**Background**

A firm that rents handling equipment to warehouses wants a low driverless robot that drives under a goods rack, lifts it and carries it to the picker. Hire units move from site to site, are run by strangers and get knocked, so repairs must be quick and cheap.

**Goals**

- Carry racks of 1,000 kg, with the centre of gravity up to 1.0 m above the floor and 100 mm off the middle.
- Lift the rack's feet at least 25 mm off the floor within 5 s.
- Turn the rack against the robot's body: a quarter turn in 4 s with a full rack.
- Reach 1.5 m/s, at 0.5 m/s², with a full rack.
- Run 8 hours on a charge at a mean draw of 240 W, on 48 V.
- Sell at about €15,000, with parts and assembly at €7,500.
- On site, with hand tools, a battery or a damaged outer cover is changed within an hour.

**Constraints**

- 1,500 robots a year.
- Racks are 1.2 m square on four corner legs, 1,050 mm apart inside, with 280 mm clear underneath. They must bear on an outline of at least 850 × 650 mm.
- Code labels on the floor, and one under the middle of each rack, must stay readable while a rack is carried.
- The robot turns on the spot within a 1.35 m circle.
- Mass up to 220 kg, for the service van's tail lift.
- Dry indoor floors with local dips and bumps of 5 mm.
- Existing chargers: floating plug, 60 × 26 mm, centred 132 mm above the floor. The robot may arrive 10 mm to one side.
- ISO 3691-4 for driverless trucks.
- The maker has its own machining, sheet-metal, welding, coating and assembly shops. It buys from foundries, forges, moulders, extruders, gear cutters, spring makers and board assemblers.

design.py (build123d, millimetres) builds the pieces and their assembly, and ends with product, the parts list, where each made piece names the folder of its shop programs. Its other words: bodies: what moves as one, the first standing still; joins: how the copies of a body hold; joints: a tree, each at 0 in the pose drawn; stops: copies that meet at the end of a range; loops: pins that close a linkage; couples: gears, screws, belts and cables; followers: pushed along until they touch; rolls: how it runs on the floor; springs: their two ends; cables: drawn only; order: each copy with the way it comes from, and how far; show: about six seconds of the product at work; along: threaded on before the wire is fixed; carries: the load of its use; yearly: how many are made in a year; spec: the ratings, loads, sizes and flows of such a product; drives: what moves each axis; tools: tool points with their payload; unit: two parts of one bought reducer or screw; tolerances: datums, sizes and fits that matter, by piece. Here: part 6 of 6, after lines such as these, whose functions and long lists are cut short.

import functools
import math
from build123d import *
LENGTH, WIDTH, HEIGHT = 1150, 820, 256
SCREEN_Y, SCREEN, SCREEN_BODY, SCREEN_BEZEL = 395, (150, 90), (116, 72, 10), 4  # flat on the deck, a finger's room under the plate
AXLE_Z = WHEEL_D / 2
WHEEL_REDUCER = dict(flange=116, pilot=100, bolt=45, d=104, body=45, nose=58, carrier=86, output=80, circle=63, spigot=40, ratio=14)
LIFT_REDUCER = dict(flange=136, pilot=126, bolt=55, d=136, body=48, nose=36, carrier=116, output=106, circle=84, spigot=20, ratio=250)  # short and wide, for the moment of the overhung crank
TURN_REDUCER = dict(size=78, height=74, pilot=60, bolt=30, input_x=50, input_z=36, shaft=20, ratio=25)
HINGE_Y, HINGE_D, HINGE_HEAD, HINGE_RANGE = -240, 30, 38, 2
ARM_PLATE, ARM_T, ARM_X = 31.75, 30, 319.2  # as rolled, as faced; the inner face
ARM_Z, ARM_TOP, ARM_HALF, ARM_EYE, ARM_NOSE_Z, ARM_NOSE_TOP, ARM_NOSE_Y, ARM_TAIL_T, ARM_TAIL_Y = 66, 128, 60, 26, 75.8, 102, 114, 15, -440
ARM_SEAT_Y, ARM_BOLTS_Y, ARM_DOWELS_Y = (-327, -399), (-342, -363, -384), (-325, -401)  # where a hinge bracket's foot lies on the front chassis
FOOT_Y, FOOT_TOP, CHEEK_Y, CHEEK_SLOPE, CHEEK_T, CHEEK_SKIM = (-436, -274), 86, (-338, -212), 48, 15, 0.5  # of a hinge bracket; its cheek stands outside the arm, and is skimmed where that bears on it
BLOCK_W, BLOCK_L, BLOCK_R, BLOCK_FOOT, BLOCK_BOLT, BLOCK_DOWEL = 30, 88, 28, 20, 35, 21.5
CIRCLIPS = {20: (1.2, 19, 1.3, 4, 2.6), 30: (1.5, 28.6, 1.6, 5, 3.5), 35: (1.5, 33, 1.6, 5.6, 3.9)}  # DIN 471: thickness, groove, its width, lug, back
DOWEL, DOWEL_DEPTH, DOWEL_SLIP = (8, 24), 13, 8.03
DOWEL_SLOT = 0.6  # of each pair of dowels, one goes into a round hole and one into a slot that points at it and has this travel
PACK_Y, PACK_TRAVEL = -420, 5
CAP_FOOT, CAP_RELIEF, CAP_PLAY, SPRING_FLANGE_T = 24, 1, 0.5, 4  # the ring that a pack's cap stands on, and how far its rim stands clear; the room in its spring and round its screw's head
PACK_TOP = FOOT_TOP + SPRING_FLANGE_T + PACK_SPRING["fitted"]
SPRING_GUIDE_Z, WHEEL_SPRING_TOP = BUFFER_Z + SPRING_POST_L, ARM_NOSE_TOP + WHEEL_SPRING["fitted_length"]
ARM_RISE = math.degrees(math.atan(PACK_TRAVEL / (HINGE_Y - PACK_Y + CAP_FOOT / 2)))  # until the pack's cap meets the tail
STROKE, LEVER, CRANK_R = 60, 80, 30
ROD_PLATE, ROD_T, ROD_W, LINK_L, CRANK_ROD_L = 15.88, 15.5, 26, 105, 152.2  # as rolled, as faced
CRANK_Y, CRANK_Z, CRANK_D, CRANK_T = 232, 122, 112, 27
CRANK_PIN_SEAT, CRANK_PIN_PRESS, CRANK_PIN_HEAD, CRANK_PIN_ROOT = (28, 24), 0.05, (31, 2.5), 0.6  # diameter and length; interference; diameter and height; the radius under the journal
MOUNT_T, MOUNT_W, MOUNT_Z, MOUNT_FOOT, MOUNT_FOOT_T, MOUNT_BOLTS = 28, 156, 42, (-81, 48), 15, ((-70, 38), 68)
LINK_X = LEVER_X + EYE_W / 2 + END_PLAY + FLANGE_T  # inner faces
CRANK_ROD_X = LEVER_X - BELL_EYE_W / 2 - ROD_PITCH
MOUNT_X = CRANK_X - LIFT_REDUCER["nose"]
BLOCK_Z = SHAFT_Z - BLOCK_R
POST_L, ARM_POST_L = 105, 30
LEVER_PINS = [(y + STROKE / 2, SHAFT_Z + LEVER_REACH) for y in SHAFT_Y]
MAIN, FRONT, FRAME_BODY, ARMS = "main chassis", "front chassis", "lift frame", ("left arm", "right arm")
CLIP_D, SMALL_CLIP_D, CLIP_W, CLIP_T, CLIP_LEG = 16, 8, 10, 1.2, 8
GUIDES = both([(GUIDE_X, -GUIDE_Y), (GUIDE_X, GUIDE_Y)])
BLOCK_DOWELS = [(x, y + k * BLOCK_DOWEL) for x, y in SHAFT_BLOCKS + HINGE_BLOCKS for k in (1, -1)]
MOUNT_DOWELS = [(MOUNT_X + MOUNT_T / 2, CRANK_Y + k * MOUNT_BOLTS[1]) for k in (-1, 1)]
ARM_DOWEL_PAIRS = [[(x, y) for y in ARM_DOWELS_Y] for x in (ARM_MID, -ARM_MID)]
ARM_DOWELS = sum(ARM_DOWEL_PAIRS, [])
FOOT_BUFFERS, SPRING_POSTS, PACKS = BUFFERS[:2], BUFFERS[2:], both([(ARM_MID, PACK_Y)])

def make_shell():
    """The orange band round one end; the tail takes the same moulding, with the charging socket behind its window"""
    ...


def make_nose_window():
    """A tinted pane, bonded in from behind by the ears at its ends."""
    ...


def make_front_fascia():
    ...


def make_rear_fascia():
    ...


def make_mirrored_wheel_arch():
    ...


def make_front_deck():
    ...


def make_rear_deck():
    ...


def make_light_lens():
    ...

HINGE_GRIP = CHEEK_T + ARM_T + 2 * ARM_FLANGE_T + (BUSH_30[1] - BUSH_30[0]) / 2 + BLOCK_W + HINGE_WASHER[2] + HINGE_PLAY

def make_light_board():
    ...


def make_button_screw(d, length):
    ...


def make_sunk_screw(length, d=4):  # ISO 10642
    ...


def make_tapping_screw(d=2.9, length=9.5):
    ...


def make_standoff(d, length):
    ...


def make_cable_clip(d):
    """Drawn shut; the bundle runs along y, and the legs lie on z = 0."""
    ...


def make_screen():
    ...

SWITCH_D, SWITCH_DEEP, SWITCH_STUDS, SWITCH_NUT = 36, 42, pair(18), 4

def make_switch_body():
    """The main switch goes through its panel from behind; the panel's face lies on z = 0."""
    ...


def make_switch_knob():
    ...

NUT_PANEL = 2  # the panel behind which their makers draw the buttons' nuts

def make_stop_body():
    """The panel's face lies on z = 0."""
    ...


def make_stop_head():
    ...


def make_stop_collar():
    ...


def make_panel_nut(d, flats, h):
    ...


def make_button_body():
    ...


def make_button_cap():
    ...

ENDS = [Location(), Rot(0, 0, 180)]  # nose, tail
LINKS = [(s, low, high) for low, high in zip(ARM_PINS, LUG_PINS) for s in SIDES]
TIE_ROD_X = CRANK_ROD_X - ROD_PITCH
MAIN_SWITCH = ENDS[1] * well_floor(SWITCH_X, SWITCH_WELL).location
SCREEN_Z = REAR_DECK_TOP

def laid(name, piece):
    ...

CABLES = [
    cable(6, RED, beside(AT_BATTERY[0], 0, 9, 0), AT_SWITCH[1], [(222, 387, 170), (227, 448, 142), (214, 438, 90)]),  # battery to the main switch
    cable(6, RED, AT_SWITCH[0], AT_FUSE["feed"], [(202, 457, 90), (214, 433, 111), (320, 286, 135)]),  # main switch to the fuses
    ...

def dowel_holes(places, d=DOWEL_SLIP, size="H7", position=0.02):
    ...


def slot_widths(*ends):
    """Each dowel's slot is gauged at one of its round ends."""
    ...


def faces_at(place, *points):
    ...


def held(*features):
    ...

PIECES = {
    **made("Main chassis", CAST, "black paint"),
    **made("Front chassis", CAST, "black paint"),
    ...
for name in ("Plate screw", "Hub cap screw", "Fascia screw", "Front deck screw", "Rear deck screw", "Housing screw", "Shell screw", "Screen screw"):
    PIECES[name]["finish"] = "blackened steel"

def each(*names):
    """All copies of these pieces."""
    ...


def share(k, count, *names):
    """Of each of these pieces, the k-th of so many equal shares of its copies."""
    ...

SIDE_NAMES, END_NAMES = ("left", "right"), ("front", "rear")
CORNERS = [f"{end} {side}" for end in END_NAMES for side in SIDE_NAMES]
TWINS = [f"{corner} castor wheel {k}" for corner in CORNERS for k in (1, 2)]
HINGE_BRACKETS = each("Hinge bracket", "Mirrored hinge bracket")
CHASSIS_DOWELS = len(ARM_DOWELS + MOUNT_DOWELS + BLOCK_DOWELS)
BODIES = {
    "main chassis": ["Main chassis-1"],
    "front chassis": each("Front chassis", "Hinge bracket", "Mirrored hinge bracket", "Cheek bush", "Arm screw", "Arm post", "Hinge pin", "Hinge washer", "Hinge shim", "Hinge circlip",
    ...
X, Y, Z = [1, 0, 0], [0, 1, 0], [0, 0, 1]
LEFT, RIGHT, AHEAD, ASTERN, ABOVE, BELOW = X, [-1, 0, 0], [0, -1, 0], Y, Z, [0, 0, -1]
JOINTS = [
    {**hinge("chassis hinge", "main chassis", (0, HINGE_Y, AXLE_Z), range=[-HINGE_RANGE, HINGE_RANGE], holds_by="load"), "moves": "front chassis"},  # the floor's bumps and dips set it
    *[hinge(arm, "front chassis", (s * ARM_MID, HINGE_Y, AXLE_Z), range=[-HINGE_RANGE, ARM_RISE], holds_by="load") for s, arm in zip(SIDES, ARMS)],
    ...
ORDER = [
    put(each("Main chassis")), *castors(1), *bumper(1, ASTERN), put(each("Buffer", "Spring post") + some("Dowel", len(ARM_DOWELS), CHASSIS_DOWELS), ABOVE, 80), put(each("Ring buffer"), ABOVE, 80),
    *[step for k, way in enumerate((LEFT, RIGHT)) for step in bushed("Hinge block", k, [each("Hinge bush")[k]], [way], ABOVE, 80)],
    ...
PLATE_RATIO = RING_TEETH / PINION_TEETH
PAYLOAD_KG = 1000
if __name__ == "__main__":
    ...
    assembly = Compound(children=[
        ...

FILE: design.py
        *[place * piece for place, piece in laid("Mirrored wheel arch", make_mirrored_wheel_arch())],  # Mirrored wheel arch
        *[place * piece for place, piece in laid("Rail screw", make_button_screw(4, 10))],  # Rail screw
        *[place * piece for place, piece in laid("Arch screw", make_button_screw(4, 10))],  # Arch screw
        *[place * piece for place, piece in laid("Cover post", make_standoff(4, POST_L))],  # Cover post
        *[place * piece for place, piece in laid("Arm post", make_standoff(4, ARM_POST_L))],  # Arm post
        *[place * piece for place, piece in laid("Clip post", make_standoff(4, POST_L))],  # Clip post
        *[place * piece for place, piece in laid("Cable clip", make_cable_clip(CLIP_D))],  # Cable clip
        *[place * piece for place, piece in laid("Small cable clip", make_cable_clip(SMALL_CLIP_D))],  # Small cable clip
        *[place * piece for place, piece in laid("Clip screw", make_button_screw(4, 8))],  # Clip screw
        *[place * piece for place, piece in laid("Shell", make_shell())],  # Shell
        *[place * piece for place, piece in laid("Shell screw", make_sunk_screw(10))],  # Shell screw
        Location() * make_nose_window(),  # Nose window-1
        Location() * make_front_fascia(),  # Front fascia-1
        ENDS[1] * make_rear_fascia(),  # Rear fascia-1
        *[place * piece for place, piece in laid("Fascia screw", make_button_screw(4, 10))],  # Fascia screw
        *[place * piece for place, piece in laid("Stop button body", make_stop_body())],  # Stop button body
        *[place * piece for place, piece in laid("Stop button head", make_stop_head())],  # Stop button head
        *[place * piece for place, piece in laid("Stop button collar", make_stop_collar())],  # Stop button collar
        *[place * piece for place, piece in laid("Stop button nut", make_panel_nut(22, 27, 5))],  # Stop button nut
        MAIN_SWITCH * make_switch_body(),  # Main switch body-1
        MAIN_SWITCH * make_switch_knob(),  # Main switch knob-1
        MAIN_SWITCH * Pos(0, 0, NUT_PANEL + SWITCH_NUT) * make_panel_nut(22, 27, SWITCH_NUT),  # Main switch nut-1
        *[place * piece for place, piece in laid("Push button body", make_button_body())],  # Push button body
        *[place * piece for place, piece in laid("Push button cap", make_button_cap())],  # Push button cap
        *[place * piece for place, piece in laid("Push button nut", make_panel_nut(16, 18, 3))],  # Push button nut
        Location() * make_front_deck(),  # Front deck-1
        *[place * piece for place, piece in laid("Front deck screw", make_button_screw(4, 10))],  # Front deck screw
        *[place * piece for place, piece in laid("Light lens", make_light_lens())],  # Light lens
        *[place * piece for place, piece in laid("Light board", make_light_board())],  # Light board
        *[place * piece for place, piece in laid("Light screw", make_tapping_screw())],  # Light screw
        Location() * make_rear_deck(),  # Rear deck-1
        *[place * piece for place, piece in laid("Rear deck screw", make_sunk_screw(10))],  # Rear deck screw
        Pos(0, SCREEN_Y, SCREEN_Z) * make_screen(),  # Touch screen-1
        *[place * piece for place, piece in laid("Screen screw", make_tapping_screw())],  # Screen screw
    ])

product = {
    "name": "Latent lifting mobile robot",
    "yearly": 1500,
    "pieces": PIECES,
    "bodies": BODIES,
    "joins": [
        *[[copy, holder, "press"] for copy, holder in zip(each("Hinge bush", "Shaft bush", "Cheek bush"), each("Hinge block", "Shaft block") + HINGE_BRACKETS)],
        *[[copy, each("Drive arm")[k // 2], "press"] for k, copy in enumerate(each("Arm bush"))],
        *[[copy, each("Lift link", "Crank rod", "Tie rod")[k // 2], "press"] for k, copy in enumerate(each("Rod bush"))],
        *[[copy, HINGE_BRACKETS[k // 2] if k < len(ARM_DOWELS) else "Main chassis-1" if k < CHASSIS_DOWELS else "Crank-1", "press"] for k, copy in enumerate(each("Dowel"))],  # m6 pins in holes that are reamed 0.02 under and drawn at 8
        ["Crank pin-1", "Crank-1", "press"],
        *[[tread, core, "overmould"] for tread, core in zip(each("Wheel tread"), each("Wheel core"))],  # the bonding primer on the phosphated rim is left out
        *[[copy, holder, "glue"] for copy, holder in zip(each("Rest pad"), each("Lift frame") * len(GUIDES) + each("Stop washer"))],
        *[[f"{name}-{k + 1}", chassis, "glue"] for k, chassis in enumerate(each("Front chassis", "Main chassis")) for name in ("Bumper", "Bumper switch strip")],
        *[[copy, "Front deck-1", "glue"] for copy in each("Light lens")],
        ["Nose window-1", "Shell-1", "glue"],
    ],
    "joints": JOINTS,
    "stops": [
        {"joint": "lift", "at": 0, "between": ["Rest pad-1", "Guide bush-1"]},
        {"joint": "lift", "at": STROKE, "between": ["Rest pad-5", "Guide bush-1"]},
        {"joint": "chassis hinge", "at": HINGE_RANGE, "between": ["Hinge bracket-1", "Buffer-1"]},
        {"joint": "chassis hinge", "at": -HINGE_RANGE, "between": ["Drive arm-1", "Ring buffer-1"]},
        *[{"joint": arm, "at": -HINGE_RANGE, "between": share(k, 2, "Drive arm", "Ring buffer")} for k, arm in enumerate(ARMS)],
        *[{"joint": arm, "at": ARM_RISE, "between": [cap, bracket]} for arm, cap, bracket in zip(ARMS, each("Spring cap"), HINGE_BRACKETS)],
        *[{"joint": f"{side} pack", "at": at, "between": share(k, 2, "Spring cap", stop)} for k, side in enumerate(SIDE_NAMES) for at, stop in ((0, "Pack screw"), (PACK_TRAVEL, "Drive arm"))],
    ],
    "followers": [{"joint": f"{side} pack", "between": [cap, bracket], "toward": -1} for side, cap, bracket in zip(SIDE_NAMES, each("Spring cap"), HINGE_BRACKETS)],
    "springs": [
        *[{"copy": copy, "from": [arm, [*at, ARM_NOSE_TOP]], "to": [MAIN, [*at, WHEEL_SPRING_TOP]]} for copy, arm, at in zip(each("Wheel spring"), ARMS, SPRING_POSTS)],
        *[{"copy": copy, "from": [f"{side} pack", [*at, FOOT_TOP + SPRING_FLANGE_T]], "to": [arm, [*at, PACK_TOP]]} for copy, side, arm, at in zip(each("Pack spring"), SIDE_NAMES, ARMS, PACKS)],
    ],
    "loops": [
        {"between": ["crank rod", "rear shaft"], "at": [CRANK_ROD_X + ROD_T / 2, *LEVER_PINS[1]], "axis": X},
        {"between": ["tie rod", "front shaft"], "at": [TIE_ROD_X + ROD_T / 2, *LEVER_PINS[0]], "axis": X},
        *[{"between": [f"{corner} link", "lift frame"], "at": [s * (LINK_X + ROD_T / 2), *high], "axis": X} for corner, (s, _, high) in zip(CORNERS, LINKS)],
    ],
    "couples": [
        *[{"follows": f"{side} rotor", "drive": f"{side} wheel", "ratio": WHEEL_REDUCER["ratio"], "between": share(k, 2, "Wheel reducer input", "Wheel reducer output"), "unit": True} for k, side in enumerate(SIDE_NAMES)],
        {"follows": "lift rotor", "drive": "crank", "ratio": LIFT_REDUCER["ratio"], "between": each("Lift reducer input", "Lift reducer output"), "unit": True},
        {"follows": "pinion", "drive": "plate", "ratio": -PLATE_RATIO, "between": each("Pinion", "Slewing outer ring")},
        {"follows": "turning rotor", "drive": "pinion", "ratio": TURN_REDUCER["ratio"], "between": each("Turning reducer input", "Turning reducer output"), "unit": True},
    ],
    "drives": [
        *[{"joint": f"{side} wheel", "by": share(k, 2, "Wheel motor stator", "Wheel motor rotor"), "rated": 32, "peak": 96, "speed": 1273, "brake": True} for k, side in enumerate(SIDE_NAMES)],
        {"joint": "lift", "by": each("Lift motor stator", "Lift motor rotor"), "rated": 14000, "peak": 24000, "speed": 24, "brake": True},
        {"joint": "plate", "by": each("Turning motor stator", "Turning motor rotor"), "rated": 215, "peak": 440, "speed": 93, "brake": True},
    ],
    "tools": [{"on": "Top plate-1", "at": [0, 0, HEIGHT], "payload_kg": PAYLOAD_KG}],
    "rolls": {"along": AHEAD, "wheels": [[f"{side} wheel", tread] for side, tread in zip(SIDE_NAMES, each("Wheel tread"))] + [list(pair) for pair in zip(TWINS, each("Castor wheel"))]},
    "tolerances": {
        "Main chassis": held(dowel_holes([(x, y, top - DOWEL_DEPTH / 2) for places, top in ((MOUNT_DOWELS, MOUNT_Z), (BLOCK_DOWELS, BLOCK_Z)) for x, y in places], DOWEL[0], [-0.02, 0], 0.07)),
        "Front chassis": held(dowel_holes([(*first, ARM_Z - DOWEL_DEPTH / 2) for first, _ in ARM_DOWEL_PAIRS], position=0.07),
                              slot_widths(*[(x, y - DOWEL_SLOT / 2, ARM_Z - DOWEL_DEPTH / 2) for _, (x, y) in ARM_DOWEL_PAIRS]),
                              faces_at(0.05, *[(x + DOWEL_SLIP / 2, y, ARM_Z - DOWEL_DEPTH / 2) for _, (x, y) in ARM_DOWEL_PAIRS])),
        "Drive arm": held(faces_at(0.05, (HINGE_Y + HINGE_D, AXLE_Z, ARM_T))),
        **dict.fromkeys(("Hinge bracket", "Mirrored hinge bracket"), held(dowel_holes([(0, y, ARM_Z + DOWEL_DEPTH / 2) for y in ARM_DOWELS_Y], DOWEL[0], [-0.02, 0], 0.07))),
        "Hinge pin": held(faces_at(0.05, (HINGE_D / 2 - 0.4, 0, -HINGE_GRIP - CIRCLIPS[HINGE_D][2]))),
        "Lift mount": held(dowel_holes([(x - MOUNT_X, y - CRANK_Y, DOWEL_DEPTH / 2) for x, y in MOUNT_DOWELS[:1]], position=0.05),
                           slot_widths((MOUNT_T / 2, MOUNT_BOLTS[1] + DOWEL_SLOT / 2, DOWEL_DEPTH / 2))),
        **dict.fromkeys(("Shaft block", "Hinge block"), held(dowel_holes([(BLOCK_DOWEL, DOWEL_DEPTH / 2 - BLOCK_R, 0)], position=0.05), faces_at(0.05, (0, 5 - BLOCK_R, -BLOCK_W / 2)),
                                                             slot_widths((-BLOCK_DOWEL - DOWEL_SLOT / 2, DOWEL_DEPTH / 2 - BLOCK_R, 0)))),
        "Crank": held(dowel_holes([(CRANK_R, 0, CRANK_T / 2)], CRANK_PIN_SEAT[0], position=0.05)),
        "Crank pin": held([{"at": [(CRANK_PIN_SEAT[0] + CRANK_PIN_PRESS) / 2, 0, -CRANK_PIN_SEAT[1] / 2], "size": "js6"}]),
    },
    "cables": CABLES,
    "order": ORDER,
    "show": [
        {"move": {"roll": 400}, "seconds": 1.5},
        {"move": {"lift": STROKE}, "seconds": 2.5},
        {"move": {"roll": 800, "plate": 90}, "seconds": 4},
        {"move": {"lift": 0}, "seconds": 2.5},
    ],
    "carries": [{"on": ["Top plate-1"], "newtons": 9.81 * PAYLOAD_KG}],
    "spec": {"size": [WIDTH, LENGTH, HEIGHT], "grams": 191000, "volts": 48, "watts": 240, "run_hours": 8},
}
